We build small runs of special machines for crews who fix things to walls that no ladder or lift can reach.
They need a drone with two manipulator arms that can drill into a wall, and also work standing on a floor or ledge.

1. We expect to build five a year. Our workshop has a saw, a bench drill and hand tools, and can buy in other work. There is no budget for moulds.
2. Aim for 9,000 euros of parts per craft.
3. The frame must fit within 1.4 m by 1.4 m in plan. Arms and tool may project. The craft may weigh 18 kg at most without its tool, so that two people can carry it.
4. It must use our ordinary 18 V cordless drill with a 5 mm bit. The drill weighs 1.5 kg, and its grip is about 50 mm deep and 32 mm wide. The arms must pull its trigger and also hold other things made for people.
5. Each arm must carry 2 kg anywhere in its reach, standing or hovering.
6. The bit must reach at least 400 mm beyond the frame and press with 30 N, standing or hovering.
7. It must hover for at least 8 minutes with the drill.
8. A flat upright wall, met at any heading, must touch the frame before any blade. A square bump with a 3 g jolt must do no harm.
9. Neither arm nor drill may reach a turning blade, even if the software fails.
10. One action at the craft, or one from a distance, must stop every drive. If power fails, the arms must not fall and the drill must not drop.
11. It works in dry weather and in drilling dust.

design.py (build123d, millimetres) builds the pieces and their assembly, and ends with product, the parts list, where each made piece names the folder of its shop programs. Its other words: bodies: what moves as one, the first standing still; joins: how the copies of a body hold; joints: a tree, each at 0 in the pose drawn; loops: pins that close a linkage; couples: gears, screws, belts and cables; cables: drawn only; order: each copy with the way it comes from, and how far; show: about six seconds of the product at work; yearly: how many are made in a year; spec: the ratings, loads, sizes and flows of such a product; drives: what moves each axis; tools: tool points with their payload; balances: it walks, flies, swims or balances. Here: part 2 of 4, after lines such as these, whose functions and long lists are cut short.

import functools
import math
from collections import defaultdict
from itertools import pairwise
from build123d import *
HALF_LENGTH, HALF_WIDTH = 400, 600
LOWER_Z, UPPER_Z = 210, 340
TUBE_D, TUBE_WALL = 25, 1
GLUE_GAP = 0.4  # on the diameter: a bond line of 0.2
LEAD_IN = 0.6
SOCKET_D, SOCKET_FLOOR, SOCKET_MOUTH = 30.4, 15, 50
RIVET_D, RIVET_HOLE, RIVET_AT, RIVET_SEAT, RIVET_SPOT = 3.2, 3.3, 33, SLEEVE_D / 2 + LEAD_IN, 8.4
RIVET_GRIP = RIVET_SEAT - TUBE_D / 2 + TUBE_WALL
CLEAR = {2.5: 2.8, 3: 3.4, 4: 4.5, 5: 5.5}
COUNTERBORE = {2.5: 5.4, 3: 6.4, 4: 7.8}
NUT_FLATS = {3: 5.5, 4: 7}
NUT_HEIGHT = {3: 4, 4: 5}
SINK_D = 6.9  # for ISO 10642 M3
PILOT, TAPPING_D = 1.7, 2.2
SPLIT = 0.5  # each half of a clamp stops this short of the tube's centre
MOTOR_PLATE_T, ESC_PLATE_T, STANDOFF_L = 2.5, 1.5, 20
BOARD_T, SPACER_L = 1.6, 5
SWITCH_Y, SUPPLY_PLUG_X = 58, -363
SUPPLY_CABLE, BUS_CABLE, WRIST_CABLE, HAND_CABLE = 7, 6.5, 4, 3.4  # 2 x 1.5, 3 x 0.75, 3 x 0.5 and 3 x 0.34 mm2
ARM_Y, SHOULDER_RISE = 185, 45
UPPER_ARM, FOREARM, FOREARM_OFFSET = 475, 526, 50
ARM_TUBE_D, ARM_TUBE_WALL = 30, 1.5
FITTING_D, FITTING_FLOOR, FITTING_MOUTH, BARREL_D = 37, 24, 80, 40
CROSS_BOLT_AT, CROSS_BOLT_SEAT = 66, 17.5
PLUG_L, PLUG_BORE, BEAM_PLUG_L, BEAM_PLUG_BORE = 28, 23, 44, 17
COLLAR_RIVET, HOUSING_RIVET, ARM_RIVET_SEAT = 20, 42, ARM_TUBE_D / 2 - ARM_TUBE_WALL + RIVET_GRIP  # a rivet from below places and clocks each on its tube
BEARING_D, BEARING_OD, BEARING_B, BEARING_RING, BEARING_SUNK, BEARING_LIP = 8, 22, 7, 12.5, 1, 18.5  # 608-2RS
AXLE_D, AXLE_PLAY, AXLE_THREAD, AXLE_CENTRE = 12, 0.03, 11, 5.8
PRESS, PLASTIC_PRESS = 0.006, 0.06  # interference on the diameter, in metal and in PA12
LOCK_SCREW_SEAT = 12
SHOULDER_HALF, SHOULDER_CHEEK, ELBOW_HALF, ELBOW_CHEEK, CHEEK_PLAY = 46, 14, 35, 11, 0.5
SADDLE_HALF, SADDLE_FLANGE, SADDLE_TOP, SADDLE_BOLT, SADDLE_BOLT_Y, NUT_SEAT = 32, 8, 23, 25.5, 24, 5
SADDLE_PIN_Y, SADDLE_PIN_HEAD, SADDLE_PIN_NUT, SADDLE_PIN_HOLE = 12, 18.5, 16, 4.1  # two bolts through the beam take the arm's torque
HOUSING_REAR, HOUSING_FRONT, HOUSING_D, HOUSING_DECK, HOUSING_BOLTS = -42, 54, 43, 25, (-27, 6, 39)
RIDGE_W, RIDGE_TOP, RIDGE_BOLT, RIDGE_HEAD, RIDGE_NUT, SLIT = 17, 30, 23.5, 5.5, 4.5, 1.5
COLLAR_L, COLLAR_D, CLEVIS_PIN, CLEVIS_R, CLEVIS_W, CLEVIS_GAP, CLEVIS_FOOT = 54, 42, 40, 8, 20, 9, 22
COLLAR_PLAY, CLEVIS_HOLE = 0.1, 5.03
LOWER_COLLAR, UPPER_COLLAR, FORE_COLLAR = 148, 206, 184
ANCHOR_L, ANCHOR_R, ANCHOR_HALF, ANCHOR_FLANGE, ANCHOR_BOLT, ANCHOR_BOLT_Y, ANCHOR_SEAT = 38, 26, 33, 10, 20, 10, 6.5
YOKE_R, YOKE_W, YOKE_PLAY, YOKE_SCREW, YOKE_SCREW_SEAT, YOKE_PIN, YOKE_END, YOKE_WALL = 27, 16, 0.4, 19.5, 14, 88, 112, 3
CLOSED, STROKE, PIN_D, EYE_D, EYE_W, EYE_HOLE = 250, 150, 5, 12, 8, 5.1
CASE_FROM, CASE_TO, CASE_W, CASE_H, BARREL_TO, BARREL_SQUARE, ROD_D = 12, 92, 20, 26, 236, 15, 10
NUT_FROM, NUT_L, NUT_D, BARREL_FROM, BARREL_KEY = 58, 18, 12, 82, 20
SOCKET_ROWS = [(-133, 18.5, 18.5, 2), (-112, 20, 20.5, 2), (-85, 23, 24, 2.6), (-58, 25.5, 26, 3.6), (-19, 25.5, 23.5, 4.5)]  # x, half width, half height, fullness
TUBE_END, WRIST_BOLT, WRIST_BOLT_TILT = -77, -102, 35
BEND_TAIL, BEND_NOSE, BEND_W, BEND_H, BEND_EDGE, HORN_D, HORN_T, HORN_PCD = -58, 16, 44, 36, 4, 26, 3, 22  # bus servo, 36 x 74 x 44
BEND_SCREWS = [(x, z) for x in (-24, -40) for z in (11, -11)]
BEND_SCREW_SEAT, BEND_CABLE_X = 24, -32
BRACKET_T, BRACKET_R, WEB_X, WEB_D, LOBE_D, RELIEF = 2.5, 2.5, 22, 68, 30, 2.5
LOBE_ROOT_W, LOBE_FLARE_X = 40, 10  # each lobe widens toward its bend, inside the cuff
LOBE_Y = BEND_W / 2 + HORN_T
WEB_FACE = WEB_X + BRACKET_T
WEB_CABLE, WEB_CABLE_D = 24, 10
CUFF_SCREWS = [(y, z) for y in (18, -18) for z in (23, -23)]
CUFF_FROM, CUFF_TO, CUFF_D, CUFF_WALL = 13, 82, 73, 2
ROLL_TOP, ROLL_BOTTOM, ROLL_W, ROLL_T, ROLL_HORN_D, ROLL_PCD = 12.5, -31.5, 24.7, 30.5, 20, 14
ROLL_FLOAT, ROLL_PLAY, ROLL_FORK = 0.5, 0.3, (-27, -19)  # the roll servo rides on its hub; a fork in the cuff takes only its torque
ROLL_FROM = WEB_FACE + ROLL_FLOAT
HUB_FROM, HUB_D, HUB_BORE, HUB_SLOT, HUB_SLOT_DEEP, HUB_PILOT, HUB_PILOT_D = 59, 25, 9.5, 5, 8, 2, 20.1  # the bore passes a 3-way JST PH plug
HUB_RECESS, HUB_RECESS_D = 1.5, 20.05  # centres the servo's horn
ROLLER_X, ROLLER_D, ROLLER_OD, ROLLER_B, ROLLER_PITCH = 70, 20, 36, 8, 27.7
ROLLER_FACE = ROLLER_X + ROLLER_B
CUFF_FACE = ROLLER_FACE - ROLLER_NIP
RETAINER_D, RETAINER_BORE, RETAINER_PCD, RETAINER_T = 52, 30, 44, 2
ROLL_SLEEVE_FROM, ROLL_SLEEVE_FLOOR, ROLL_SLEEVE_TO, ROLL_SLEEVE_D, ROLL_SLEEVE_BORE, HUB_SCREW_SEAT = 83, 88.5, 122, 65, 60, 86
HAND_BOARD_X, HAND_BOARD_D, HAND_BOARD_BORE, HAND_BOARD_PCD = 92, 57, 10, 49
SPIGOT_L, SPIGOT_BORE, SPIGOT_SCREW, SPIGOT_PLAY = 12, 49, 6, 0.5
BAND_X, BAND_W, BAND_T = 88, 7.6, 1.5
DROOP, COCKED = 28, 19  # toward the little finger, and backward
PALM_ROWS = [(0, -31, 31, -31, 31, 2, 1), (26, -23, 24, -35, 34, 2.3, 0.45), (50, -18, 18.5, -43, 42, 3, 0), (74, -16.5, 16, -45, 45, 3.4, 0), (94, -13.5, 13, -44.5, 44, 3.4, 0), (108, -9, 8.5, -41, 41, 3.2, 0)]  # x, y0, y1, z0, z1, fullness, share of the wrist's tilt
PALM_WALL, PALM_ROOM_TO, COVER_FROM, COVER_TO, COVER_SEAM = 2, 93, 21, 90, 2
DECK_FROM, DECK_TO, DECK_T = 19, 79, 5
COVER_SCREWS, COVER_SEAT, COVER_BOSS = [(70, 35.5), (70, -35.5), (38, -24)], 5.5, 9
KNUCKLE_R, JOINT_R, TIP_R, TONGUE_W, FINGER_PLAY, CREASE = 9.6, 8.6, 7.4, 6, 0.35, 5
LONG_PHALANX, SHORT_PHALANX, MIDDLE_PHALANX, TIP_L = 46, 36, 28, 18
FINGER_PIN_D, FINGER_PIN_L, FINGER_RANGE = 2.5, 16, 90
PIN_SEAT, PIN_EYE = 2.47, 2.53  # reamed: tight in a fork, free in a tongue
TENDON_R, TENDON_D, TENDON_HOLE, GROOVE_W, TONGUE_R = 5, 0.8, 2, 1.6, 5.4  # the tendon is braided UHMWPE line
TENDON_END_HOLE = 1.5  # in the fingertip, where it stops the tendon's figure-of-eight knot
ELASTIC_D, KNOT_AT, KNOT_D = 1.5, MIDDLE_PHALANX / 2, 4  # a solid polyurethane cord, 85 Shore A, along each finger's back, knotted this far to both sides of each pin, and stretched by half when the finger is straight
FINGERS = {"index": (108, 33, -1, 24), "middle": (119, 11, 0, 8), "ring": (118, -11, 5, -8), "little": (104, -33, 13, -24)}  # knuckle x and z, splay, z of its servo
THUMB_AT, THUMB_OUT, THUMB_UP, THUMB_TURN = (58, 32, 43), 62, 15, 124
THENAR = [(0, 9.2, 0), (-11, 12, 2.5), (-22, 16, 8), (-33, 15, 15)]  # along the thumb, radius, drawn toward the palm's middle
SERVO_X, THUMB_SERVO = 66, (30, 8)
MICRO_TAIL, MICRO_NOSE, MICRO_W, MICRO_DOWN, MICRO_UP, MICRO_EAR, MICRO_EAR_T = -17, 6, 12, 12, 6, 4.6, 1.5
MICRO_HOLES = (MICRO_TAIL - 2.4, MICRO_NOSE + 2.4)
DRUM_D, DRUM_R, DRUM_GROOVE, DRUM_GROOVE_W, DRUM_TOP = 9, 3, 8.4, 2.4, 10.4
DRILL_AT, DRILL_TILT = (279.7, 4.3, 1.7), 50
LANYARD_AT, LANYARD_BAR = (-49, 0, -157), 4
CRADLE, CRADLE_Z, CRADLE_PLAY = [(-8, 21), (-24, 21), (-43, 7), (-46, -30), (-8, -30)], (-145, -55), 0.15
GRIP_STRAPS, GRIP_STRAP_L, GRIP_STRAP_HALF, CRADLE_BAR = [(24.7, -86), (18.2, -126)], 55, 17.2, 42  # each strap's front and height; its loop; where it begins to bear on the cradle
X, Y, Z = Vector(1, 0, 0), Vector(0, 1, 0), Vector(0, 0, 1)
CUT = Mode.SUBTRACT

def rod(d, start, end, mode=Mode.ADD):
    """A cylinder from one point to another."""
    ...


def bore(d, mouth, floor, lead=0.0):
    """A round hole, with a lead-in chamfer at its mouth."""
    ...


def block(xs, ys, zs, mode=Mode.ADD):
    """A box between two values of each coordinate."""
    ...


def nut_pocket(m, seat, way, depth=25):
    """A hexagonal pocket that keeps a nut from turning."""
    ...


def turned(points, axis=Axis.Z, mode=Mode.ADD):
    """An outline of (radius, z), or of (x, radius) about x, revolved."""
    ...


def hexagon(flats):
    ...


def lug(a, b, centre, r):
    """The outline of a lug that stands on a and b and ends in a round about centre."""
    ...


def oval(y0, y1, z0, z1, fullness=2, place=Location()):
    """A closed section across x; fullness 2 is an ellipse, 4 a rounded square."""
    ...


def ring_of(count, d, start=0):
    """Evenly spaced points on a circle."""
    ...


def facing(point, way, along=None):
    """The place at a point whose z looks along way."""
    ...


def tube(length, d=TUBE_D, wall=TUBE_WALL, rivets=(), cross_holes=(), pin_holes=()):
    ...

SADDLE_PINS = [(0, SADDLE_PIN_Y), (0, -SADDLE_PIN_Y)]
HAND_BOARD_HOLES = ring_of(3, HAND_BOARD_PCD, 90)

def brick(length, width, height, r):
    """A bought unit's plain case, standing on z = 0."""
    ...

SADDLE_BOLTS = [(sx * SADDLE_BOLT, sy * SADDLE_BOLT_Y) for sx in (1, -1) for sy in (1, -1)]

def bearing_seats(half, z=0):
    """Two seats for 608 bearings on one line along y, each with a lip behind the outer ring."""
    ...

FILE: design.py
def make_shoulder_base():
    with BuildPart() as p:
        with BuildSketch(Plane.XZ) as outline:
            Polygon((-SADDLE_HALF, SPLIT), (SADDLE_HALF, SPLIT), (SADDLE_HALF, SADDLE_FLANGE), (BARREL_D / 2, SADDLE_FLANGE), (11, SADDLE_TOP), (-11, SADDLE_TOP), (-BARREL_D / 2, SADDLE_FLANGE), (-SADDLE_HALF, SADDLE_FLANGE), align=None)
            fillet([v for v in outline.vertices() if v.Y > SPLIT], 2)
        extrude(amount=SHOULDER_HALF, both=True)
        for s in (1, -1):
            with BuildSketch(Plane.XZ.offset(s * SHOULDER_HALF)):
                add(lug((-BARREL_D / 2 - 2, SADDLE_FLANGE - 1), (BARREL_D / 2 + 2, SADDLE_FLANGE - 1), (0, SHOULDER_RISE), BARREL_D / 2))
            extrude(amount=-s * SHOULDER_CHEEK)
        for way in (Y, -Y):
            bore(TUBE_D + COLLAR_PLAY, way * SHOULDER_HALF, (0, 0, 0), LEAD_IN)
        bearing_seats(SHOULDER_HALF, SHOULDER_RISE)
        for x, y in SADDLE_BOLTS + SADDLE_PINS:
            bore(CLEAR[4], (x, y, SADDLE_TOP), (x, y, 0))
        for x, y in SADDLE_PINS:
            bore(COUNTERBORE[4], (x, y, SADDLE_TOP), (x, y, SADDLE_PIN_HEAD))
    return p.part


def barrel(half):
    """The hub of an upper arm's end fitting, about y."""
    turned_about_y = Plane((0, -half, 0), z_dir=Y)
    hub = Solid.make_cylinder(BARREL_D / 2, 2 * half, turned_about_y)
    add(hub.fillet(1.5, hub.edges().filter_by(GeomType.CIRCLE)))


def fitting_holes(half):
    """Axle bore with its lock screw, tube socket along x, and cross bolt."""
    for s in (1, -1):
        bore(AXLE_D, Y * s * half, (0, 0, 0), LEAD_IN)
        bore(COUNTERBORE[4] + 2, (CROSS_BOLT_AT, s * BARREL_D, 0), (CROSS_BOLT_AT, s * CROSS_BOLT_SEAT, 0))
    bore(CLEAR[3], Z * BARREL_D, (0, 0, 0))
    bore(COUNTERBORE[3], Z * BARREL_D, Z * LOCK_SCREW_SEAT)
    bore(ARM_TUBE_D + GLUE_GAP, X * FITTING_MOUTH, X * FITTING_FLOOR, LEAD_IN)
    bore(CLEAR[3], (CROSS_BOLT_AT, -BARREL_D, 0), (CROSS_BOLT_AT, BARREL_D, 0))


ROOT_HALF = SHOULDER_HALF - SHOULDER_CHEEK - CHEEK_PLAY
FITTING_HALF = ELBOW_HALF - ELBOW_CHEEK - CHEEK_PLAY


def make_arm_root():
    with BuildPart() as p:
        barrel(ROOT_HALF)
        rod(FITTING_D, (0, 0, 0), X * FITTING_MOUTH)
        with BuildSketch():
            Polygon((0, 2 - ROOT_HALF), (BARREL_D / 2, 2 - ROOT_HALF), (CROSS_BOLT_AT - 8, 2 - FITTING_D / 2), (CROSS_BOLT_AT - 8, FITTING_D / 2 - 2), (BARREL_D / 2, ROOT_HALF - 2), (0, ROOT_HALF - 2), align=None)
        extrude(amount=4, both=True)  # a rib on each side
        fitting_holes(ROOT_HALF)
    return p.part


def make_elbow_fitting():
    r = FITTING_D / 2
    with BuildPart() as p:
        barrel(FITTING_HALF)
        add(Solid.make_loft([oval(-w, w, -r, r, n, Pos(x, 0, 0)) for x, w, n in ((0, FITTING_HALF - 1, 3.2), (FITTING_FLOOR, FITTING_HALF - 2, 2.6), (52, r + 0.3, 2.1), (FITTING_MOUTH, r - 0.3, 2))]))
        fitting_holes(FITTING_HALF)
    return p.part


def axle_outline(half):
    """(radius, z) from the middle to one end, between the outer faces of two 608 bearings; journals 8 k5."""
    shoulder = half - BEARING_SUNK - BEARING_B
    end, body, journal = shoulder + BEARING_B - 0.2, (AXLE_D - AXLE_PLAY) / 2, (BEARING_D + PRESS) / 2
    return [(body, shoulder - 0.5), (body - 0.5, shoulder), (journal, shoulder), (journal, end - 0.4), (journal - 0.4, end), (0, end)]


def axle(half):
    side = axle_outline(half)
    end = side[-1][1]
    with BuildPart() as p:
        turned(side + [(r, -z) for r, z in reversed(side)])
        for s in (1, -1):
            bore(5, Z * s * end, Z * s * (end - AXLE_THREAD), (AXLE_CENTRE - 5) / 2)
        bore(3, X * AXLE_D, X * -AXLE_D)
    return p.part


def make_shoulder_axle():
    return axle(SHOULDER_HALF)


def make_elbow_axle():
    return axle(ELBOW_HALF)


def make_pivot_bearing_outer():
    with BuildPart() as p:
        rod(BEARING_OD, (0, 0, 0), Z * BEARING_B)
        chamfer(p.edges().filter_by(GeomType.CIRCLE), 0.3)
        bore(BEARING_RING + 0.03, Z * BEARING_B, (0, 0, 0))
    return p.part


def make_pivot_bearing_inner():
    return tube(BEARING_B, BEARING_RING, (BEARING_RING - BEARING_D) / 2)


UPPER_TUBE = UPPER_ARM - 2 * FITTING_FLOOR
FORE_TUBE = FOREARM + TUBE_END - HOUSING_REAR
UPPER_TUBE_HOLES = [CROSS_BOLT_AT - FITTING_FLOOR, UPPER_TUBE + FITTING_FLOOR - CROSS_BOLT_AT]
FORE_TUBE_HOLES = [FOREARM + WRIST_BOLT - HOUSING_REAR]
UPPER_TUBE_RIVETS = [(LOWER_COLLAR + COLLAR_RIVET - FITTING_FLOOR, 180), (UPPER_COLLAR + COLLAR_RIVET - FITTING_FLOOR, 0)]
FORE_TUBE_RIVETS = [(x - HOUSING_REAR, -WRIST_BOLT_TILT) for x in (HOUSING_RIVET, FORE_COLLAR + COLLAR_RIVET)]


def make_upper_arm_tube():
    return tube(UPPER_TUBE, ARM_TUBE_D, ARM_TUBE_WALL, UPPER_TUBE_RIVETS, UPPER_TUBE_HOLES)


def make_forearm_tube():
    return tube(FORE_TUBE, ARM_TUBE_D, ARM_TUBE_WALL, FORE_TUBE_RIVETS, FORE_TUBE_HOLES)


PLUG_D, BEAM_PLUG_D = ARM_TUBE_D - 2 * ARM_TUBE_WALL - GLUE_GAP, TUBE_D - 2 * TUBE_WALL - GLUE_GAP


def plug(d, inside, length, hole_d, holes):
    """Bonded in a tube along z, so that a bolt or clamp doesn't crush it."""
    side = [(inside / 2, length / 2 - 0.5), (inside / 2 + 0.5, length / 2), (d / 2 - 0.5, length / 2), (d / 2, length / 2 - 0.5)]
    with BuildPart() as p:
        turned(side + [(r, -z) for r, z in reversed(side)])
        for z in holes:
            bore(hole_d, (0, d, z), (0, -d, z))
    return p.part


def make_tube_plug():
    return plug(PLUG_D, PLUG_BORE, PLUG_L, CLEAR[3], [0])


def make_beam_plug():
    return plug(BEAM_PLUG_D, BEAM_PLUG_BORE, BEAM_PLUG_L, SADDLE_PIN_HOLE, [y for _, y in SADDLE_PINS])


def ridge(x0, x1, z):
    """The clamping ears on top of a slit collar whose axis is at height z."""
    with BuildSketch(Plane.YZ.offset(x0)) as ears:
        with Locations((0, z + RIDGE_TOP / 2)):
            RectangleRounded(RIDGE_W, RIDGE_TOP, 3)
    extrude(ears.sketch, amount=x1 - x0)


def slit_bore(x0, x1, z, bolts, rivet):
    """The arm tube's bore, its rivet's hole from below, the slit, and the bolts across it."""
    bore(ARM_TUBE_D + COLLAR_PLAY, (x0, 0, z), (x1 - 1, 0, z), LEAD_IN)
    bore(ARM_TUBE_D + COLLAR_PLAY, (x1, 0, z), (x0 + 1, 0, z), LEAD_IN)
    bore(RIVET_SPOT, (rivet, 0, z - ARM_TUBE_D), (rivet, 0, z - ARM_RIVET_SEAT))
    bore(RIVET_HOLE, (rivet, 0, z - ARM_TUBE_D), (rivet, 0, z))
    block((x0, x1), (-SLIT / 2, SLIT / 2), (z, z + RIDGE_TOP), CUT)
    for x in bolts:
        bore(CLEAR[4], (x, -RIDGE_W, z + RIDGE_BOLT), (x, RIDGE_W, z + RIDGE_BOLT))
        bore(COUNTERBORE[4], (x, -RIDGE_W, z + RIDGE_BOLT), (x, -RIDGE_HEAD, z + RIDGE_BOLT))
        nut_pocket(4, (x, RIDGE_NUT, z + RIDGE_BOLT), Y)


def make_elbow_housing():
    with BuildPart() as p:
        with BuildSketch(Plane.YZ.offset(HOUSING_REAR)) as outline:
            with Locations((0, FOREARM_OFFSET)):
                Circle(HOUSING_D / 2)
            Polygon((-ELBOW_HALF, HOUSING_DECK), (ELBOW_HALF, HOUSING_DECK), (ELBOW_HALF, HOUSING_DECK + 5), (0, FOREARM_OFFSET - 4), (-ELBOW_HALF, HOUSING_DECK + 5), align=None)
            fillet([v for v in outline.vertices() if HOUSING_DECK + 6 < v.Y < FOREARM_OFFSET - 5], 10)
        extrude(amount=HOUSING_FRONT - HOUSING_REAR)
        ridge(HOUSING_REAR, HOUSING_FRONT, FOREARM_OFFSET)
        for s in (1, -1):
            with BuildSketch(Plane.XZ.offset(s * ELBOW_HALF)):
                add(lug((HOUSING_REAR, HOUSING_DECK), (HOUSING_FRONT, HOUSING_DECK), (0, 0), BARREL_D / 2))
            extrude(amount=-s * ELBOW_CHEEK)
        slit_bore(HOUSING_REAR, HOUSING_FRONT, FOREARM_OFFSET, HOUSING_BOLTS, HOUSING_RIVET)
        bearing_seats(ELBOW_HALF)
    return p.part


def make_collar():
    """Is bonded and clamped on an arm tube along x, and carries an actuator's pin below it."""
    with BuildPart() as p:
        rod(COLLAR_D, X * -COLLAR_L / 2, X * COLLAR_L / 2)
        fillet(p.edges().filter_by(GeomType.CIRCLE), 1)
        ridge(-COLLAR_L / 2 + 1, COLLAR_L / 2 - 1, 0)
        with BuildSketch(Plane.XZ):
            add(lug((-CLEVIS_FOOT - 3, -ARM_TUBE_D / 2 - 1), (CLEVIS_FOOT + 3, -ARM_TUBE_D / 2 - 1), (0, -CLEVIS_PIN), CLEVIS_R))
        extrude(amount=CLEVIS_W / 2, both=True)
        block((-COLLAR_L, COLLAR_L), (-CLEVIS_GAP / 2, CLEVIS_GAP / 2), (-COLLAR_D / 2 - 1, -2 * CLEVIS_PIN), CUT)
        for s in (1, -1):
            bore(CLEVIS_HOLE, (0, s * CLEVIS_W / 2, -CLEVIS_PIN), (0, 0, -CLEVIS_PIN), 0.3)
        slit_bore(-COLLAR_L / 2, COLLAR_L / 2, 0, [0], COLLAR_RIVET)
    return p.part


def make_anchor_yoke():
    """Swings on the rear rail, along y, and holds the shoulder actuator's tail in line."""
    wide, high = CASE_W / 2 + YOKE_WALL, CASE_H / 2 + YOKE_WALL
    with BuildPart() as p:
        with BuildSketch(Plane.XZ):
            Polygon((0, -YOKE_R), (8, -YOKE_R), (YOKE_END, -high), (YOKE_END, high), (8, YOKE_R), (0, YOKE_R), align=None)
        extrude(amount=wide, both=True)
        with BuildSketch():
            side = [(0, YOKE_W / 2), (ANCHOR_HALF + 3, YOKE_W / 2), (ANCHOR_HALF + 12, wide), (YOKE_END, wide)]
            Polygon(*[(x, -y) for x, y in side], *reversed(side), align=None)
            with Locations((ANCHOR_HALF + 29, 0)):
                RectangleRounded(32, CASE_W - 2, 3, mode=CUT)  # open between the two cheeks
        extrude(amount=YOKE_R, both=True, mode=Mode.INTERSECT)
        block((YOKE_PIN + CASE_FROM - 0.3, YOKE_END), (-CASE_W / 2 - 0.2, CASE_W / 2 + 0.2), (-CASE_H / 2 - 0.2, CASE_H / 2 + 0.2), CUT)
        block((YOKE_PIN - EYE_D, YOKE_END), (-CLEVIS_GAP / 2, CLEVIS_GAP / 2), (-EYE_D / 2 - 0.3, EYE_D / 2 + 0.3), CUT)
        bore(CLEVIS_HOLE, (YOKE_PIN, -wide, 0), (YOKE_PIN, wide, 0))
        for s in (1, -1):
            bore(13, (YOKE_PIN, s * wide, 0), (YOKE_PIN, s * CLEVIS_W / 2, 0))
            bore(TUBE_D + YOKE_PLAY, Y * s * YOKE_W / 2, Y * -s, LEAD_IN)
            bore(5, (0, 0, s * YOKE_SCREW), (8, 0, s * YOKE_SCREW))  # heat-set insert
    return p.part


def make_yoke_cap():
    with BuildPart() as p:
        rod(2 * YOKE_R, Y * -YOKE_W / 2, Y * YOKE_W / 2)
        block((0, YOKE_R), (-YOKE_W, YOKE_W), (-YOKE_R, YOKE_R), CUT)
        for s in (1, -1):
            bore(TUBE_D + YOKE_PLAY, Y * s * YOKE_W / 2, Y * -s, LEAD_IN)
            bore(CLEAR[4], (-YOKE_R, 0, s * YOKE_SCREW), (0, 0, s * YOKE_SCREW))
            bore(COUNTERBORE[4], (-YOKE_R, 0, s * YOKE_SCREW), (-YOKE_SCREW_SEAT, 0, s * YOKE_SCREW))
    return p.part


def eye(x, toward):
    """An actuator's flat end eye about y, whose tail runs to x = toward."""
    rod(EYE_D, (x, -EYE_W / 2, 0), (x, EYE_W / 2, 0))
    block((x, toward), (-EYE_W / 2, EYE_W / 2), (-ROD_D / 2 + 0.5, ROD_D / 2 - 0.5))
    bore(EYE_HOLE, (x, -EYE_W, 0), (x, EYE_W, 0))


def barrel_stock(mode=Mode.ADD):
    """The actuator's square tube, with the key by which the case holds it."""
    with BuildSketch(Plane.YZ.offset(BARREL_FROM)) as section:
        RectangleRounded(BARREL_SQUARE, BARREL_SQUARE, 4)
    extrude(section.sketch, amount=BARREL_TO - BARREL_FROM, mode=mode)
    block((BARREL_FROM, BARREL_FROM + 3), (-3, 3), (-BARREL_KEY / 2, BARREL_KEY / 2), mode)


def make_actuator_case():
    """Motor and gearbox; the rear pin is the origin."""
    with BuildPart() as p:
        block((CASE_FROM, CASE_TO), (-CASE_W / 2, CASE_W / 2), (-CASE_H / 2, CASE_H / 2))
        chamfer(p.edges().filter_by(Axis.Y).group_by(Axis.X)[0], 4)
        chamfer(p.edges().filter_by(Axis.X), 1.5)
        eye(0, CASE_FROM + 1)
        bore(NUT_D + 0.1, X * CASE_TO, X * NUT_FROM)
        barrel_stock(CUT)
        for x in (CASE_FROM + 18, CASE_TO - 4):
            for s in (1, -1):
                bore(4, (x, s * CASE_W, -CASE_H / 2 + 4), (x, s * (CASE_W / 2 - 1), -CASE_H / 2 + 4))  # the case's own screws
    return p.part


def make_actuator_barrel():
    with BuildPart() as p:
        barrel_stock()
        bore(NUT_D + 0.1, X * BARREL_FROM, X * (NUT_FROM + NUT_L + STROKE))
        bore(ROD_D + 0.1, X * BARREL_TO, X * CASE_TO)
    return p.part


def make_actuator_rod():
    """Drawn fully in."""
    with BuildPart() as p:
        rod(NUT_D, X * NUT_FROM, X * (NUT_FROM + NUT_L))
        rod(ROD_D, X * NUT_FROM, X * (CLOSED - 10))
        eye(CLOSED, CLOSED - 10)
    return p.part


# ---------------------------------------------------------------- wrist


def make_wrist_socket():
    mouth, end = SOCKET_ROWS[0][0], SOCKET_ROWS[-1][0]
    across = Y.rotate(Axis.X, WRIST_BOLT_TILT)
    with BuildPart() as p:
        add(Solid.make_loft([oval(-w, w, -h, h, n, Pos(x, 0, 0)) for x, w, h, n in SOCKET_ROWS]))
        bore(ARM_TUBE_D + GLUE_GAP, X * mouth, X * TUBE_END, LEAD_IN)
        bore(ARM_TUBE_D - 2 * ARM_TUBE_WALL, X * TUBE_END, X * BEND_TAIL)
        with BuildSketch(Plane.YZ.offset(BEND_TAIL)):  # the pocket's top and bottom take the servo's torque
            RectangleRounded(BEND_W + 0.3, BEND_H + 0.3, BEND_EDGE)
        extrude(amount=end - BEND_TAIL, mode=CUT)
        block((BEND_CABLE_X - WRIST_CABLE, end), (-WRIST_CABLE, WRIST_CABLE), (0, BEND_H), CUT)  # the cable's way over the servo
        bore(CLEAR[3], X * WRIST_BOLT + across * 30, X * WRIST_BOLT - across * 30)
        for s in (1, -1):
            bore(COUNTERBORE[4] + 2, X * WRIST_BOLT + across * s * 30, X * WRIST_BOLT + across * s * CROSS_BOLT_SEAT)
            for x, z in BEND_SCREWS:
                bore(CLEAR[2.5], (x, s * 30, z), (x, 0, z))
                bore(COUNTERBORE[2.5], (x, s * 30, z), (x, s * BEND_SCREW_SEAT, z))
    return p.part


HORN_SCREWS = ring_of(8, HORN_PCD, 22.5)
HUB_SCREWS = ring_of(4, ROLL_PCD, 45)
RETAINER_SCREWS = ring_of(4, RETAINER_PCD)


def make_bend_servo_case():
    with BuildPart() as p:
        block((BEND_TAIL, BEND_NOSE), (-BEND_W / 2, BEND_W / 2), (-BEND_H / 2, BEND_H / 2))
        fillet(p.edges().filter_by(Axis.Y).group_by(Axis.X)[-1], BEND_NOSE - 2)
        with BuildSketch(Plane.YZ.offset(BEND_TAIL)):
            RectangleRounded(BEND_W, BEND_H, BEND_EDGE)
        extrude(amount=BEND_NOSE - BEND_TAIL, mode=Mode.INTERSECT)
        bore(10.1, Y * BEND_W, Y * -BEND_W)
        for s in (1, -1):
            for x, z in BEND_SCREWS:
                bore(2.5, (x, s * BEND_W / 2, z), (x, s * (BEND_W / 2 - 5), z))
    return p.part


def make_bend_servo_horn():
    """Horn, output shaft and idler; the idler floats 0.5 endwise, and so takes up the width of the bracket's fork."""
    with BuildPart() as p:
        rod(10, Y * -LOBE_Y, Y * LOBE_Y)
        for s in (1, -1):
            rod(HORN_D, Y * s * (BEND_W / 2 + 0.2), Y * s * LOBE_Y)
        chamfer(p.edges().filter_by(GeomType.CIRCLE).group_by(SortBy.RADIUS)[-1], 0.5)
        for s in (1, -1):
            bore(5, Y * s * LOBE_Y, Y * s * BEND_W / 2)
            for x, z in HORN_SCREWS:
                bore(2.5, (x, s * LOBE_Y, z), (x, s * BEND_W / 2, z))
    return p.part


def make_wrist_bracket():
    """A round web across x with two lobes bent back onto the servo's horn and idler."""
    bend_x, bend_y = WEB_X - BRACKET_R, LOBE_Y - BRACKET_R
    with BuildPart() as p:
        with BuildSketch(Plane.YZ.offset(WEB_X)):
            Circle(WEB_D / 2)
            with Locations((bend_y + WEB_D / 2, 0), (-bend_y - WEB_D / 2, 0)):
                Rectangle(WEB_D, LOBE_ROOT_W + 2 * RELIEF, mode=CUT)
            with GridLocations(2 * bend_y, LOBE_ROOT_W + RELIEF, 2, 2):  # the bend reliefs' round ends
                Circle(RELIEF / 2, mode=CUT)
            with Locations((0, WEB_CABLE)):
                Circle(WEB_CABLE_D / 2, mode=CUT)
            with Locations(*CUFF_SCREWS):
                Circle(CLEAR[3] / 2, mode=CUT)
        extrude(amount=BRACKET_T)
        for s in (1, -1):
            with BuildSketch():
                with Locations((bend_x, s * bend_y)):
                    Circle(BRACKET_R + BRACKET_T)
                    Circle(BRACKET_R, mode=CUT)
                    Rectangle(10, 10, align=(Align.MIN, Align.MIN if s > 0 else Align.MAX), mode=Mode.INTERSECT)
            extrude(amount=LOBE_ROOT_W / 2, both=True)
            with BuildSketch(Plane.XZ.offset(-s * LOBE_Y)):
                Circle(LOBE_D / 2)
                Rectangle(bend_x, LOBE_D, align=(Align.MIN, Align.CENTER))
                Polygon((LOBE_FLARE_X, -LOBE_D / 2), (bend_x, -LOBE_ROOT_W / 2), (bend_x, LOBE_ROOT_W / 2), (LOBE_FLARE_X, LOBE_D / 2), align=None)
                Circle(4, mode=CUT)
                with Locations(*HORN_SCREWS):
                    Circle(CLEAR[2.5] / 2, mode=CUT)
            extrude(amount=-s * BRACKET_T)
    return p.part


def make_roll_servo_case():
    with BuildPart() as p:
        block((ROLL_FROM, ROLL_FROM + ROLL_T), (-ROLL_W / 2, ROLL_W / 2), (ROLL_BOTTOM, ROLL_TOP))
        fillet(p.edges().filter_by(Axis.X), 3)
        bore(6.1, X * HUB_FROM, X * (ROLL_FROM + 10))
    return p.part


def make_roll_servo_horn():
    with BuildPart() as p:
        rod(ROLL_HORN_D, X * (ROLL_FROM + ROLL_T + 0.2), X * HUB_FROM)
        chamfer(p.edges().sort_by(Axis.X)[-1], 0.3)
        rod(6, X * (ROLL_FROM + 10), X * HUB_FROM)
        for y, z in HUB_SCREWS:
            bore(2.5, (HUB_FROM, y, z), (ROLL_FROM + ROLL_T, y, z))
    return p.part


def make_cuff():
    r, inner, lip = CUFF_D / 2, CUFF_D / 2 - CUFF_WALL, ROLLER_X - 3
    with BuildPart() as p:
        turned([(CUFF_FROM, inner + LEAD_IN), (CUFF_FROM, r - 0.3), (CUFF_FROM + 0.3, r), (CUFF_TO - 1.5, r), (CUFF_TO, r - 1.5), (CUFF_TO, inner - 3), (CUFF_FACE, inner - 3), (CUFF_FACE, RETAINER_BORE / 2),
                (lip, RETAINER_BORE / 2), (lip, RETAINER_D / 2), (CUFF_FACE - 3, RETAINER_D / 2 + 2), (CUFF_FACE - 3, inner), (CUFF_FROM + LEAD_IN, inner)], Axis.X)
        with BuildSketch(Plane.YZ.offset(WEB_FACE)):
            for y, z in CUFF_SCREWS:
                SlotCenterPoint((Vector(y, z) * 1.045), (y, z), 8)  # ribs that the bracket is screwed to
        extrude(amount=CUFF_FACE - WEB_FACE - 1)
        jaw, rib = (ROLL_W + ROLL_PLAY) / 2, CUFF_SCREWS[0][0]
        with BuildSketch(Plane.XY.offset(ROLL_FORK[0])):  # the fork for the roll servo's tail
            Polygon((WEB_FACE, jaw + 1), (WEB_FACE + 2, jaw), (ROLL_FROM + ROLL_T, jaw), (ROLL_FROM + ROLL_T, rib), (WEB_FACE, rib), align=None)
            mirror(about=Plane.XZ)
        extrude(amount=ROLL_FORK[1] - ROLL_FORK[0])
        bore(ROLLER_OD, X * CUFF_FACE, X * ROLLER_X, LEAD_IN)  # 36 H7
        for y, z in CUFF_SCREWS:
            bore(4, (WEB_FACE, y, z), (WEB_FACE + 7.5, y, z))
        for y, z in RETAINER_SCREWS:
            bore(4, (CUFF_FACE, y, z), (CUFF_FACE - 6, y, z))
    return p.part


HUB_SHOULDER, HUB_L, HUB_SEAT = ROLLER_X - HUB_FROM, ROLLER_FACE + HUB_PILOT - HUB_FROM, ROLLER_D + PRESS


def make_roll_hub():
    """Along z from the servo's horn; the hand's cable comes in by the slot and leaves by the bore."""
    with BuildPart() as p:
        turned([(HUB_BORE / 2, 0), (HUB_RECESS_D / 2, 0), (HUB_RECESS_D / 2, 0.3 - HUB_RECESS), (HUB_RECESS_D / 2 + 0.3, -HUB_RECESS), (HUB_D / 2, -HUB_RECESS), (HUB_D / 2, HUB_SHOULDER),
                (HUB_SEAT / 2, HUB_SHOULDER), (HUB_SEAT / 2, HUB_L - 0.5), (HUB_SEAT / 2 - 0.5, HUB_L), (HUB_BORE / 2, HUB_L)])
        block((0, HUB_D), (-HUB_SLOT / 2, HUB_SLOT / 2), (-HUB_RECESS, HUB_SLOT_DEEP), CUT)
        for x, y in HUB_SCREWS:
            bore(CLEAR[2.5], (x, y, HUB_L), (x, y, 0))
    return p.part


def make_roll_bearing_outer():
    track, v, mid = ROLLER_PITCH / 2 + 0.25, 2.1, ROLLER_B / 2
    with BuildPart() as p:
        turned([(track, 0), (ROLLER_OD / 2, 0), (ROLLER_OD / 2, ROLLER_B), (track, ROLLER_B), (track, mid + v), (track + v, mid), (track, mid - v)])
        chamfer(p.edges().filter_by(GeomType.CIRCLE).group_by(SortBy.RADIUS)[-1], 0.4)
    return p.part


def make_roll_bearing_inner():
    pitch, v, mid = ROLLER_PITCH / 2, 2.1, ROLLER_B / 2
    with BuildPart() as p:
        turned([(ROLLER_D / 2, 0), (pitch - 0.25, 0), (pitch - 0.25, mid - v), (pitch, mid - v), (pitch + v, mid), (pitch, mid + v), (pitch - 0.25, mid + v), (pitch - 0.25, ROLLER_B), (ROLLER_D / 2, ROLLER_B)])
        chamfer(p.edges().filter_by(GeomType.CIRCLE).group_by(SortBy.RADIUS)[0], 0.4)
    return p.part


def make_bearing_retainer():
    with BuildPart() as p:
        with BuildSketch():
            Circle(RETAINER_D / 2 + 1)
            Circle(RETAINER_BORE / 2, mode=CUT)
            with Locations(*RETAINER_SCREWS):
                Circle(CLEAR[3] / 2, mode=CUT)
        extrude(amount=RETAINER_T)
    return p.part


SPIGOT_WAYS = [Z.rotate(Axis.X, angle) for angle in (60, 180, 300)]


def make_wrist_sleeve():
    r, inner, pilot = ROLL_SLEEVE_D / 2, ROLL_SLEEVE_BORE / 2, ROLLER_FACE + HUB_PILOT + 0.2
    with BuildPart() as p:
        turned([(pilot, HUB_BORE / 2), (pilot, HUB_PILOT_D / 2), (ROLLER_FACE, HUB_PILOT_D / 2), (ROLLER_FACE, HUB_D / 2), (ROLL_SLEEVE_FROM, HUB_D / 2), (ROLL_SLEEVE_FROM, r), (ROLL_SLEEVE_TO - 0.8, r), (ROLL_SLEEVE_TO, r - 0.8),
                (ROLL_SLEEVE_TO, inner + 0.4), (ROLL_SLEEVE_TO - 0.4, inner), (ROLL_SLEEVE_FLOOR, inner), (ROLL_SLEEVE_FLOOR, HUB_BORE / 2)], Axis.X)
        for y, z in HAND_BOARD_HOLES:
            rod(6, (ROLL_SLEEVE_FLOOR, y, z), (HAND_BOARD_X, y, z))
            bore(PILOT, (HAND_BOARD_X, y, z), (HUB_SCREW_SEAT - 1, y, z))
        for y, z in HUB_SCREWS:
            bore(CLEAR[2.5], (ROLL_SLEEVE_FLOOR, y, z), (ROLLER_FACE, y, z))
            bore(COUNTERBORE[2.5], (ROLL_SLEEVE_FLOOR, y, z), (HUB_SCREW_SEAT, y, z))
        for way in SPIGOT_WAYS:
            centre = X * (ROLL_SLEEVE_TO - SPIGOT_SCREW)
            bore(CLEAR[3], centre + way * r, centre, (SINK_D - CLEAR[3]) / 2)
    return p.part


DRILL_ON_WRIST = Pos(*DRILL_AT) * Rot(0, DRILL_TILT, 0)


def make_cuff_band():
    """The drill's lanyard: a band round the sleeve, whose tail is looped round the bar on the drill's foot."""
    r, bar = ROLL_SLEEVE_D / 2, point(DRILL_ON_WRIST, *LANYARD_AT)
    head = Vector(BAND_X, bar.Y, -r - 5)
    with BuildPart() as p:
        rod(2 * (r + BAND_T), X * (BAND_X - BAND_W / 2), X * (BAND_X + BAND_W / 2))
        with Locations(head):
            Box(10, 10, 10)
        with Locations(facing(head, Y, bar - head)):
            block((0, (bar - head).length), (-BAND_T / 2, BAND_T / 2), (-BAND_W / 2, BAND_W / 2))
        rod(LANYARD_BAR + 2 * BAND_T, bar - Y * BAND_W / 2, bar + Y * BAND_W / 2)
        bore(LANYARD_BAR, bar - Y * BAND_W, bar + Y * BAND_W)
        bore(2 * r, X * (BAND_X - BAND_W), X * (BAND_X + BAND_W))
    return p.part



PALM_ON_WRIST = Rot(0, DROOP, 0) * Rot(0, 0, -COCKED)
# A finger's frame: x along it, y its pins, z the side it curls to.
KNUCKLES = {name: Pos(x, 0, z) * Rot(0, splay, 0) * Rot(-90, 0, 0) for name, (x, z, splay, _) in FINGERS.items()}
KNUCKLES["thumb"] = Pos(*THUMB_AT) * Rot(0, 0, THUMB_OUT) * Rot(0, -THUMB_UP, 0) * Rot(THUMB_TURN, 0, 0)
PIN_SIDES = {"index": -1, "middle": -1, "ring": 1, "little": 1, "thumb": -1}  # the end from which each pin is pressed in
SERVO_SEATS = {name: facing((SERVO_X, 0, z), Y, X) for name, (_, _, _, z) in FINGERS.items()}
SERVO_SEATS["thumb"] = facing((THUMB_SERVO[0], 0, THUMB_SERVO[1]), Y, Z)


def point(place, *xyz):
    """Where a point of a frame lies."""
    return (place * Pos(*xyz)).position


def way_of(place, way):
    """Where a direction of a frame points."""
    return point(place, way) - place.position


def beyond_crease(x, toward, half=20):
    """The wedge that is taken from a finger's inner side at a pin, so that it can fold square."""
    with BuildPart() as p:
        with BuildSketch(Plane.XZ):
            Polygon((x + toward * 0.5, 0), (x + toward * 20.5, 20), (x - toward * 20, 20), (x - toward * 20, 0), align=None)
        extrude(amount=half, both=True)
    return p.part


def tongue_room(x, r):
    """Room for a tongue about x, less the land on which its heel stops when the finger is straight."""
    with BuildPart() as p:
        with BuildSketch(Plane.XZ):
            with Locations((x, 0)):
                Circle(r + FINGER_PLAY)
                Polygon((-0.9, 0.1), (-20.8, 20), (-20.8, 0.1), align=None, mode=CUT)
                Circle(TONGUE_R + FINGER_PLAY)
        extrude(amount=TONGUE_W / 2 + FINGER_PLAY, both=True)
    return p.part


def fork(x, r):
    """Slot and pin hole in the ball at x."""
    add(tongue_room(x, r), mode=CUT)
    bore(PIN_SEAT, (x, -r - 4, 0), (x, r + 4, 0))


def ball(x, r):
    add(Solid.make_sphere(r, Plane((x, 0, 0), x_dir=Z, z_dir=Y)))

def phalanx(length, root_r, end_r, last=False):
    """From its own pin at the origin, cupped over the ball before it, to its ball or rounded tip."""
    cup, skin = root_r + FINGER_PLAY, root_r - 0.2
    with BuildPart() as p:
        with BuildSketch():
            with BuildLine():
                crease = RadiusArc((cup, 0), (CREASE, math.sqrt(cup**2 - CREASE**2)), -cup)
                if last:
                    Polyline(crease @ 1, (CREASE, skin), (length, end_r))
                    RadiusArc((length, end_r), (length + end_r, 0), end_r)
                    Line((length + end_r, 0), (cup, 0))
                else:
                    Polyline(crease @ 1, (CREASE, skin), (length, end_r - 0.4), (length, 0), (cup, 0))
            make_face()
        revolve(axis=Axis.X)
        block((0, cup + 1), (-TONGUE_W / 2, TONGUE_W / 2), (1.1 - root_r, root_r - 1.1))
        rod(2 * (root_r - 0.8), Y * -TONGUE_W / 2, Y * TONGUE_W / 2)  # its back half is the heel
        add(beyond_crease(0, 1), mode=CUT)
        rod(2 * TONGUE_R, Y * -TONGUE_W / 2, Y * TONGUE_W / 2)
        with BuildSketch(Plane.XZ):  # the groove round the tongue, for tendon and elastic cord
            Circle(root_r + 0.1)
            Circle(TENDON_R - ELASTIC_D / 2 - 0.1, mode=CUT)
        extrude(amount=GROOVE_W / 2, both=True, mode=CUT)
        bore(PIN_EYE, Y * TONGUE_W, Y * -TONGUE_W)
        if not last:
            add(beyond_crease(length, -1), mode=CUT)
            ball(length, end_r)
            fork(length, end_r)
        for x in {KNOT_AT, KNOT_AT if last else length - KNOT_AT}:  # pockets for the elastic cord's knots; the tendon is drawn taut and knotted in the fingertip's
            bore(KNOT_D, (x, 0, 20), (x, 0, -TENDON_R - 0.4))
        for z in (TENDON_R, -TENDON_R):
            bore(TENDON_END_HOLE if last and z > 0 else TENDON_HOLE, (CREASE, 0, z), (KNOT_AT if last else length - 2, 0, z))
    return p.part


def make_long_phalanx():
    return phalanx(LONG_PHALANX, KNUCKLE_R, JOINT_R)


def make_short_phalanx():
    return phalanx(SHORT_PHALANX, KNUCKLE_R, JOINT_R)


def make_middle_phalanx():
    return phalanx(MIDDLE_PHALANX, JOINT_R, JOINT_R)


def make_fingertip():
    return phalanx(TIP_L, JOINT_R, TIP_R, last=True)


def palm_skin(wall=0.0):
    """The palm's outside, or a body that much smaller."""
    sections = []
    for x, y0, y1, z0, z1, fullness, tilt in PALM_ROWS:
        inset = wall * (1 + 1.5 * tilt) if x else wall / PALM_WALL * (y1 - SPIGOT_BORE / 2 - 0.5)  # the wall thickens toward the wrist
        sections.append(oval(y0 + inset, y1 - inset, z0 + inset, z1 - inset, fullness, Pos(x, 0, 0) * Rot(0, 0, COCKED * tilt) * Rot(0, -DROOP * tilt, 0)))
    return Solid.make_loft(sections)


def thumb_tendon_ends(side):
    """Both ends of the channel that leads the thumb's tendon (1) or elastic cord (-1) through its mound."""
    return point(KNUCKLES["thumb"], -KNUCKLE_R + 2, 0, side * TENDON_R), Vector(THUMB_SERVO[0] + 10 + 4 * side, 12, THUMB_SERVO[1] + 14)


@functools.cache
def hand_shell():
    """The right hand's back and palm, before they are parted."""
    wrist, thumb = PALM_ON_WRIST.inverse(), KNUCKLES["thumb"]
    inward = Vector(-0.4, 0, -1).normalized()
    with BuildPart() as inside:
        block((DECK_FROM, DECK_TO), (-DECK_T, 0), (-60, 60))
        for x, z in COVER_SCREWS:
            rod(COVER_BOSS, (x, -DECK_T - 2, z), (x, 30, z))
        add(palm_skin(PALM_WALL / 2), mode=Mode.INTERSECT)
    with BuildPart() as room:
        add(palm_skin(PALM_WALL))
        block((PALM_ROOM_TO, 2 * PALM_ROOM_TO), (-60, 60), (-60, 60), CUT)
    with BuildPart() as spigot:
        r = (ROLL_SLEEVE_BORE - SPIGOT_PLAY) / 2
        turned([(0, SPIGOT_BORE / 2), (0, r), (LEAD_IN - SPIGOT_L, r), (-SPIGOT_L, r - LEAD_IN), (-SPIGOT_L, SPIGOT_BORE / 2)], Axis.X)
        for way in SPIGOT_WAYS:
            bore(4, X * -SPIGOT_SCREW + way * ROLL_SLEEVE_D, X * -SPIGOT_SCREW)  # heat-set insert
    with BuildPart() as p:
        add(palm_skin())
        add(Solid.make_loft([oval(-r, r, -r, r, 2, Pos(inward * drawn) * thumb * Pos(x, 0, 0)) for x, r, drawn in THENAR]))
        for name, knuckle in KNUCKLES.items():
            with Locations(knuckle):
                if name != "thumb":
                    rod(2 * KNUCKLE_R - 0.5, X * -18, (0, 0, 0))
                block((0, 30), (-KNUCKLE_R - 1, KNUCKLE_R + 1), (-20, 20), CUT)
                add(beyond_crease(0, -1, KNUCKLE_R + 0.8), mode=CUT)
        for knuckle in KNUCKLES.values():
            with Locations(knuckle):
                ball(0, KNUCKLE_R)
                fork(0, KNUCKLE_R)
        add(room.part, mode=CUT)
        add(inside.part)
        add(wrist * spigot.part)
        for name in FINGERS:
            with Locations(KNUCKLES[name]):
                for z in (TENDON_R, -TENDON_R):
                    bore(TENDON_HOLE, (-CREASE, 0, z), (PALM_ROOM_TO - 3 - FINGERS[name][0], 0, z))
        for side in (1, -1):
            bore(TENDON_HOLE + 1, *thumb_tendon_ends(side))
        bore(TENDON_HOLE, point(thumb, -CREASE, 0, TENDON_R), point(thumb, -KNUCKLE_R + 1, 0, TENDON_R))
        for seat in SERVO_SEATS.values():
            with Locations(seat):
                block((MICRO_TAIL - 0.2, MICRO_NOSE + 0.2), (-MICRO_W / 2 - 0.2, MICRO_W / 2 + 0.2), (-DECK_T - 1, 1), CUT)
                for x in MICRO_HOLES:
                    bore(PILOT, (x, 0, 1), (x, 0, -DECK_T - 1))
        for x, z in COVER_SCREWS:
            bore(4, (x, COVER_SEAM, z), (x, -DECK_T, z))  # heat-set insert
            bore(CLEAR[3], (x, COVER_SEAT, z), (x, COVER_SEAM, z))
            bore(COUNTERBORE[3], (x, 40, z), (x, COVER_SEAT, z))
    return p.part


def make_right_hand_back():
    with BuildPart() as p:
        add(hand_shell())
        block((COVER_FROM, COVER_TO), (COVER_SEAM, 80), (-80, 80), CUT)
    return p.part


def plain_palm():
    with BuildPart() as p:
        add(hand_shell())
        block((COVER_FROM + 0.2, COVER_TO - 0.2), (COVER_SEAM, 80), (-80, 80), Mode.INTERSECT)
    return p.part


def strap_loop(grow, half):
    """What a grip strap encloses, or a body that much larger; its front is at the origin, on the drill's +x side."""
    loop = Face(oval(-GRIP_STRAP_HALF - grow, GRIP_STRAP_HALF + grow, -GRIP_STRAP_L - grow, grow, GRIP_FULLNESS, Pos(0, 0, -half) * Rot(0, 90, 0)))
    return Solid.extrude(loop, Z * 2 * half)


def make_right_palm():
    """With a cradle for the back and both flanks of the drill's grip. It takes the feed, and two straps keep the drill in it."""
    drill, half = PALM_ON_WRIST.inverse() * Pos(-ROLL_SLEEVE_TO, 0, 0) * DRILL_ON_WRIST, BAND_W / 2 + 0.4
    with BuildPart() as bar:
        add(strap_loop(0, half))
        block((-CRADLE_BAR, 1), (-40, 40), (-half, half), CUT)
    with BuildPart() as tunnel:
        add(strap_loop(BAND_T + 0.4, half))
        add(bar.part, mode=CUT)
    with BuildPart() as cradle:
        with BuildSketch(Plane(drill).offset(CRADLE_Z[0])) as outline:
            Polygon(*CRADLE, align=None)
            fillet([v for v in outline.vertices() if v.Y > 0 and v.X < CRADLE[0][0] - 1], 10)
        extrude(amount=CRADLE_Z[1] - CRADLE_Z[0])
        block((COVER_FROM, COVER_TO - 0.2), (COVER_SEAT + 3, 80), (-43, 43), Mode.INTERSECT)
        with Locations(KNUCKLES["thumb"]):
            block((-40, 80), (-KNUCKLE_R - 1, 80), (-80, 80), CUT)  # the thumb closes over it
        add(palm_skin(2 * PALM_WALL), mode=CUT)
        add(drill * grip(CRADLE_PLAY), mode=CUT)
    with BuildPart() as p:
        add(plain_palm())
        add(cradle.part)
        for x, z in GRIP_STRAPS:
            add(drill * Pos(x, 0, z) * tunnel.part, mode=CUT)
        for x, z in COVER_SCREWS:
            bore(COUNTERBORE[3], (x, 80, z), (x, COVER_SEAT, z))
    return p.part


def make_grip_strap():
    with BuildPart() as p:
        add(strap_loop(BAND_T, BAND_W / 2))
        block((-25, -17), (GRIP_STRAP_HALF - 2, GRIP_STRAP_HALF + 6), (-4.5, 4.5))  # its head
        add(strap_loop(0, BAND_W), mode=CUT)
    return p.part


def make_left_hand_back():
    with BuildPart() as p:
        add(mirror(make_right_hand_back(), Plane.XZ, mode=Mode.PRIVATE))
    return p.part


def make_left_palm():
    with BuildPart() as p:
        add(mirror(plain_palm(), Plane.XZ, mode=Mode.PRIVATE))
    return p.part


def make_finger_servo_case():
    with BuildPart() as p:
        block((MICRO_TAIL, MICRO_NOSE), (-MICRO_W / 2, MICRO_W / 2), (-MICRO_DOWN, MICRO_UP))
        block((MICRO_TAIL - MICRO_EAR, MICRO_NOSE + MICRO_EAR), (-MICRO_W / 2, MICRO_W / 2), (0, MICRO_EAR_T))
        bore(4.1, Z * MICRO_UP, (0, 0, 0))
        for x in MICRO_HOLES:
            bore(2.4, (x, 0, MICRO_EAR_T), (x, 0, 0))
    return p.part


def make_finger_servo_drum():
    """The servo's winch drum; the tendon is knotted through its core, and takes up to two turns."""
    r, root, low, high = DRUM_D / 2, DRUM_R - TENDON_D / 2, DRUM_GROOVE - DRUM_GROOVE_W / 2, DRUM_GROOVE + DRUM_GROOVE_W / 2
    with BuildPart() as p:
        turned([(0, 0), (2, 0), (2, MICRO_UP + 0.4), (r, MICRO_UP + 0.4), (r, low), (root, low), (root, high), (r, high), (r, DRUM_TOP), (0, DRUM_TOP)])
        bore(1, (0, r, DRUM_GROOVE), (0, -r, DRUM_GROOVE))
    return p.part


# ---------------------------------------------------------------- the drill: its spindle is x, above the middle of its grip

GRIP_ROWS = [(-12, -27, 38, 23), (-36, -20, 26, 17.5), (-62, -2, 25, 16), (-95, -2, 24.5, 16), (-128, -7, 25, 16), (-150, -8, 31, 21)]  # z, middle, half length, half width
GRIP_FULLNESS = 2.3


def grip(grow=0.0):
    return Solid.make_loft([oval(-w - grow, w + grow, -a - grow, a + grow, GRIP_FULLNESS, Pos(x, 0, z) * Rot(0, 90, 0)) for z, x, a, w in GRIP_ROWS])


def make_drill_housing():
    with BuildPart() as p:
        turned([(-68, 0), (-68, 27), (-58, 28.5), (6, 28.5), (24, 27), (24, 0)], Axis.X)
        add(grip())
        with Locations((2, 0, -157)):
            add(Pos(0, 0, -10) * brick(90, 62, 20, 14))
        x, _, z = LANYARD_AT
        for s in (1, -1):
            block((x - 4, x + 8), (s * (BAND_W / 2 + 0.5), s * (BAND_W / 2 + 4)), (z - 4, z + 4))
        rod(LANYARD_BAR, (x, -BAND_W, z), (x, BAND_W, z))  # for the lanyard
        block((-22, 4), (-7, 7), (20, 31))  # gear switch
        block((0, 12.3), (-6, 6), (-42, -24))  # trigger
        with Locations((-50, 28.5, 0), (-50, -28.5, 0)):
            with GridLocations(6, 1, 3, 1):
                Box(2.5, 5, 18, mode=CUT)  # air slots
    return p.part


def make_drill_end_cap():
    with BuildPart() as p:
        rod(54, X * -80, X * -68)
        fillet(p.edges().sort_by(Axis.X)[0], 9)
    return p.part


def make_drill_chuck():
    """Torque ring and keyless chuck."""
    with BuildPart() as p:
        turned([(24, 0), (24, 26.5), (40, 25.5), (52, 23), (52, 20), (54, 20), (54, 22), (84, 22), (96, 17), (98, 12), (98, 2.5), (74, 2.5), (74, 0)], Axis.X)
    return p.part


def make_drill_bit():
    with BuildPart() as p:
        turned([(74, 0), (74, 2.5), (169, 2.5), (171, 0)], Axis.X)
        for s in (1, -1):  # two flutes
            flute = Face(Wire.make_circle(1.5, Plane((110, s * 2.2, 0), z_dir=X)))
            add(Solid.extrude_linear_with_rotation(flute, (110, 0, 0), X * 64, 720), mode=CUT)
    return p.part


def make_drill_battery():
    with BuildPart() as p:
        block((-44, 49), (-33, 33), (-211, -167))
        fillet(p.edges().filter_by(Axis.Z), 12)
        fillet(p.faces().sort_by(Axis.Z)[0].edges(), 5)
    return p.part


# ---------------------------------------------------------------- standard fasteners

HEADS = {"ISO4762": {2.5: (4.5, 2.5), 3: (5.5, 3), 4: (7, 4)}, "ISO7380": {2.5: (4.7, 1.4), 3: (5.7, 1.65), 4: (7.6, 2.2), 5: (9.5, 2.75)}, "ISO10642": {3: (6.72, 1.86)}}  # diameter, height


def make_screw(standard, m, length):
    d, h = HEADS[standard][m]
    head = {"ISO4762": [(m / 2, 0), (d / 2, 0), (d / 2, 0.9 * h), (0.45 * d, h), (0, h)],
            "ISO7380": [(m / 2, 0), (d / 2, 0), (d / 2, 0.15 * h), (0.45 * d, 0.45 * h), (0.34 * d, 0.8 * h), (0.22 * d, h), (0, h)],
            "ISO10642": [(m / 2, -h), (d / 2, 0), (0, 0)]}[standard]
    with BuildPart() as p:
        turned([(0, -length), (0.38 * m, -length), (m / 2, 0.12 * m - length), *head])
        extrude(Pos(0, 0, head[-1][1]) * hexagon(m * (0.78 if standard == "ISO4762" else 0.6)), amount=-0.55 * h, mode=CUT)
    return p.part


def make_tapping_screw(length):
    with BuildPart() as p:
        turned([(0, -length), (0.2, -length), (TAPPING_D / 2, 1.76 - length), (TAPPING_D / 2, 0), (2.1, 0), (2.1, 1.06), (1.4, 1.83), (0, 1.83)])
        with Locations((0, 0, 1.83)):
            Box(2.2, 0.5, 2, mode=CUT)
            Box(0.5, 2.2, 2, mode=CUT)
    return p.part


def make_clevis_screw():
    """A shoulder screw, 5 x 20 with an M4 end."""
    with BuildPart() as p:
        turned([(0, -CLEVIS_W - 7), (2, -CLEVIS_W - 7), (2, -CLEVIS_W), (PIN_D / 2, -CLEVIS_W), (PIN_D / 2, 0), (4, 0), (4, 3.1), (3.6, 3.5), (0, 3.5)])
        extrude(Pos(0, 0, 3.5) * hexagon(2.5), amount=-2, mode=CUT)
    return p.part


def make_lock_nut(m):
    with BuildPart() as p:
        extrude(hexagon(NUT_FLATS[m]), amount=0.8 * m)
        rod(0.94 * NUT_FLATS[m], (0, 0, 0), Z * NUT_HEIGHT[m])
        bore(m, Z * NUT_HEIGHT[m], (0, 0, 0))
    return p.part


def make_insert(m, length):
    with BuildPart() as p:
        rod(m + 1, (0, 0, 0), Z * -length)
        bore(m, (0, 0, 0), Z * -length)
    return p.part


def make_standoff():
    with BuildPart() as p:
        extrude(hexagon(NUT_FLATS[3]), amount=STANDOFF_L)
        bore(3, Z * STANDOFF_L, (0, 0, 0))
    return p.part


def make_spacer():
    return tube(SPACER_L, 6, 1.4)


def make_finger_pin():
    with BuildPart() as p:
        rod(FINGER_PIN_D, (0, 0, 0), Z * FINGER_PIN_L)
        chamfer(p.edges().filter_by(GeomType.CIRCLE), 0.2)
    return p.part


def make_rivet():
    """Set; its head bears on z = 0."""
    bulb = -RIVET_GRIP - 0.25
    with BuildPart() as p:
        turned([(1, 1.3), (2.1, 1.05), (3.35, 0.45), (3.35, 0), (RIVET_D / 2, 0), (RIVET_D / 2, bulb), (2.3, bulb - 1.2), (1.7, bulb - RIVET_D), (1, bulb - RIVET_D)])
    return p.part


# ---------------------------------------------------------------- where each copy goes, and in which order

PLACES, BODIES = defaultdict(list), defaultdict(list)
ORDER, JOINS, JOINTS, LOOPS, COUPLES, DRIVES, TOOLS = [], [], [], [], [], [], []
SIDES = {"right": -1, "left": 1}
SCREW_KINDS = {"Socket": "ISO4762", "Button": "ISO7380", "Countersunk": "ISO10642"}


def xyz(v):
    return [round(c, 4) + 0.0 for c in Vector(v)]


def copy_of(piece, place, body):
    PLACES[piece].append(place)
    BODIES[body].append(f"{piece}-{len(PLACES[piece])}")
    return BODIES[body][-1]


def step(steps, copies, way, travel):
    steps.append({"put": copies, "from": xyz(way), "travel": travel} if way else {"put": copies})
    return copies


def fit(steps, piece, place, body="cage", way=None, travel=60):
    """One copy, brought in from way."""
    return step(steps, [copy_of(piece, place, body)], way, travel)[0]


def fit_all(steps, piece, places, body="cage", way=None, travel=60):
    """Several copies that don't touch each other, all from one way."""
    return step(steps, [copy_of(piece, place, body) for place in places], way, travel)


def fasten(steps, piece, places, body="cage", travel=50):
    """Screws, nuts or inserts, each brought in along its own z."""
    ways = defaultdict(list)
    for place in places:
        ways[tuple(xyz(way_of(place, Z)))].append(place)
    return [copy for way, batch in ways.items() for copy in fit_all(steps, piece, batch, body, Vector(way), travel)]


def mount(steps, name, group, way, travel=60):
    """Something that was built aside."""
    steps.append({"group": name, "steps": group})
    step(steps, ["@" + name], way, travel)


def tie(steps, piece, place, *onto, body="cage", how="tie"):
    copy = copy_of(piece, place, body)
    steps.append({"put": [copy], "in_place": "tied"})
    JOINS.extend([copy, other, how] for other in onto)


def join(copies, onto, how):
    JOINS.extend([copy, onto, how] for copy in copies)


def hinge(name, on, moves, place, axis, span=None):
    JOINTS.append({"name": name, "type": "hinge", "on": on, "moves": moves, "at": xyz(place.position), "axis": xyz(way_of(place, axis))} | ({"range": [round(a, 1) for a in span]} if span else {}))


def drive(joint, by, rated, peak, speed, brake=False):
    DRIVES.append({"joint": joint, "by": by, "rated": rated, "peak": peak, "speed": speed, "brake": brake})


def pattern(place, points, z, way=Z):
    """Places at (x, y) points of a frame, at height z, that look along way."""
    return [place * facing((x, y, z), way) for x, y in points]


def across(place, points, x, way=X):
    """Places at (y, z) points of a frame, in the plane x."""
    return [place * facing((x, y, z), way) for y, z in points]


# ---- cage: five flat frames across the craft, tied by tubes along it

NODES, TUBES = [], []
SWITCH_CLAMP = Pos(-HALF_LENGTH, SWITCH_Y, LOWER_Z) * Rot(0, -90, 0)  # the switch hangs under the rail, and looks rearward


def rivet(steps, place, tube_copy, piece="Rivet", body="cage"):
    join(fasten(steps, piece, [place], body, 20), tube_copy, "stake")


def rivet_sleeve(steps, at, socket, tube_copy):
    """Places and clocks a node on the tube that runs through it."""
    for s in (1, -1):
        rivet(steps, facing(Vector(at) + socket.cross(Z) * s * RIVET_AT + socket * RIVET_SEAT, socket), tube_copy, "Sleeve rivet")


def fit_node(steps, piece, at, socket, up, way, travel=60, along=None):
    """socket: where the node's +x looks; up is -Z where its post stands on it; along: the tube that it is slid along."""
    NODES.append((fit(steps, piece, facing(at, up, socket), way=way, travel=travel), Vector(at)))
    if along:
        rivet_sleeve(steps, at, socket, along)


def fit_corners(steps, piece, x, y, z, up=Z):
    for s in (1, -1):
        inward, along = Y * -s, X * -math.copysign(1, x)
        fit_node(steps, piece, (x, s * y, z), along if (up.cross(along) - inward).length < 0.1 else inward, up, Y * s)


def fit_tube(steps, piece, start, end, way=None, travel=60, holes=Z):
    """A tube between the centres of two nodes; holes: where its +x looks."""
    start, end = Vector(start), Vector(end)
    along = (end - start).normalized()
    copy = fit(steps, piece, facing(start + along * SOCKET_FLOOR, along, X if along.Z and holes == Z else holes), way=way, travel=travel)
    TUBES.append((copy, start, end))
    return copy
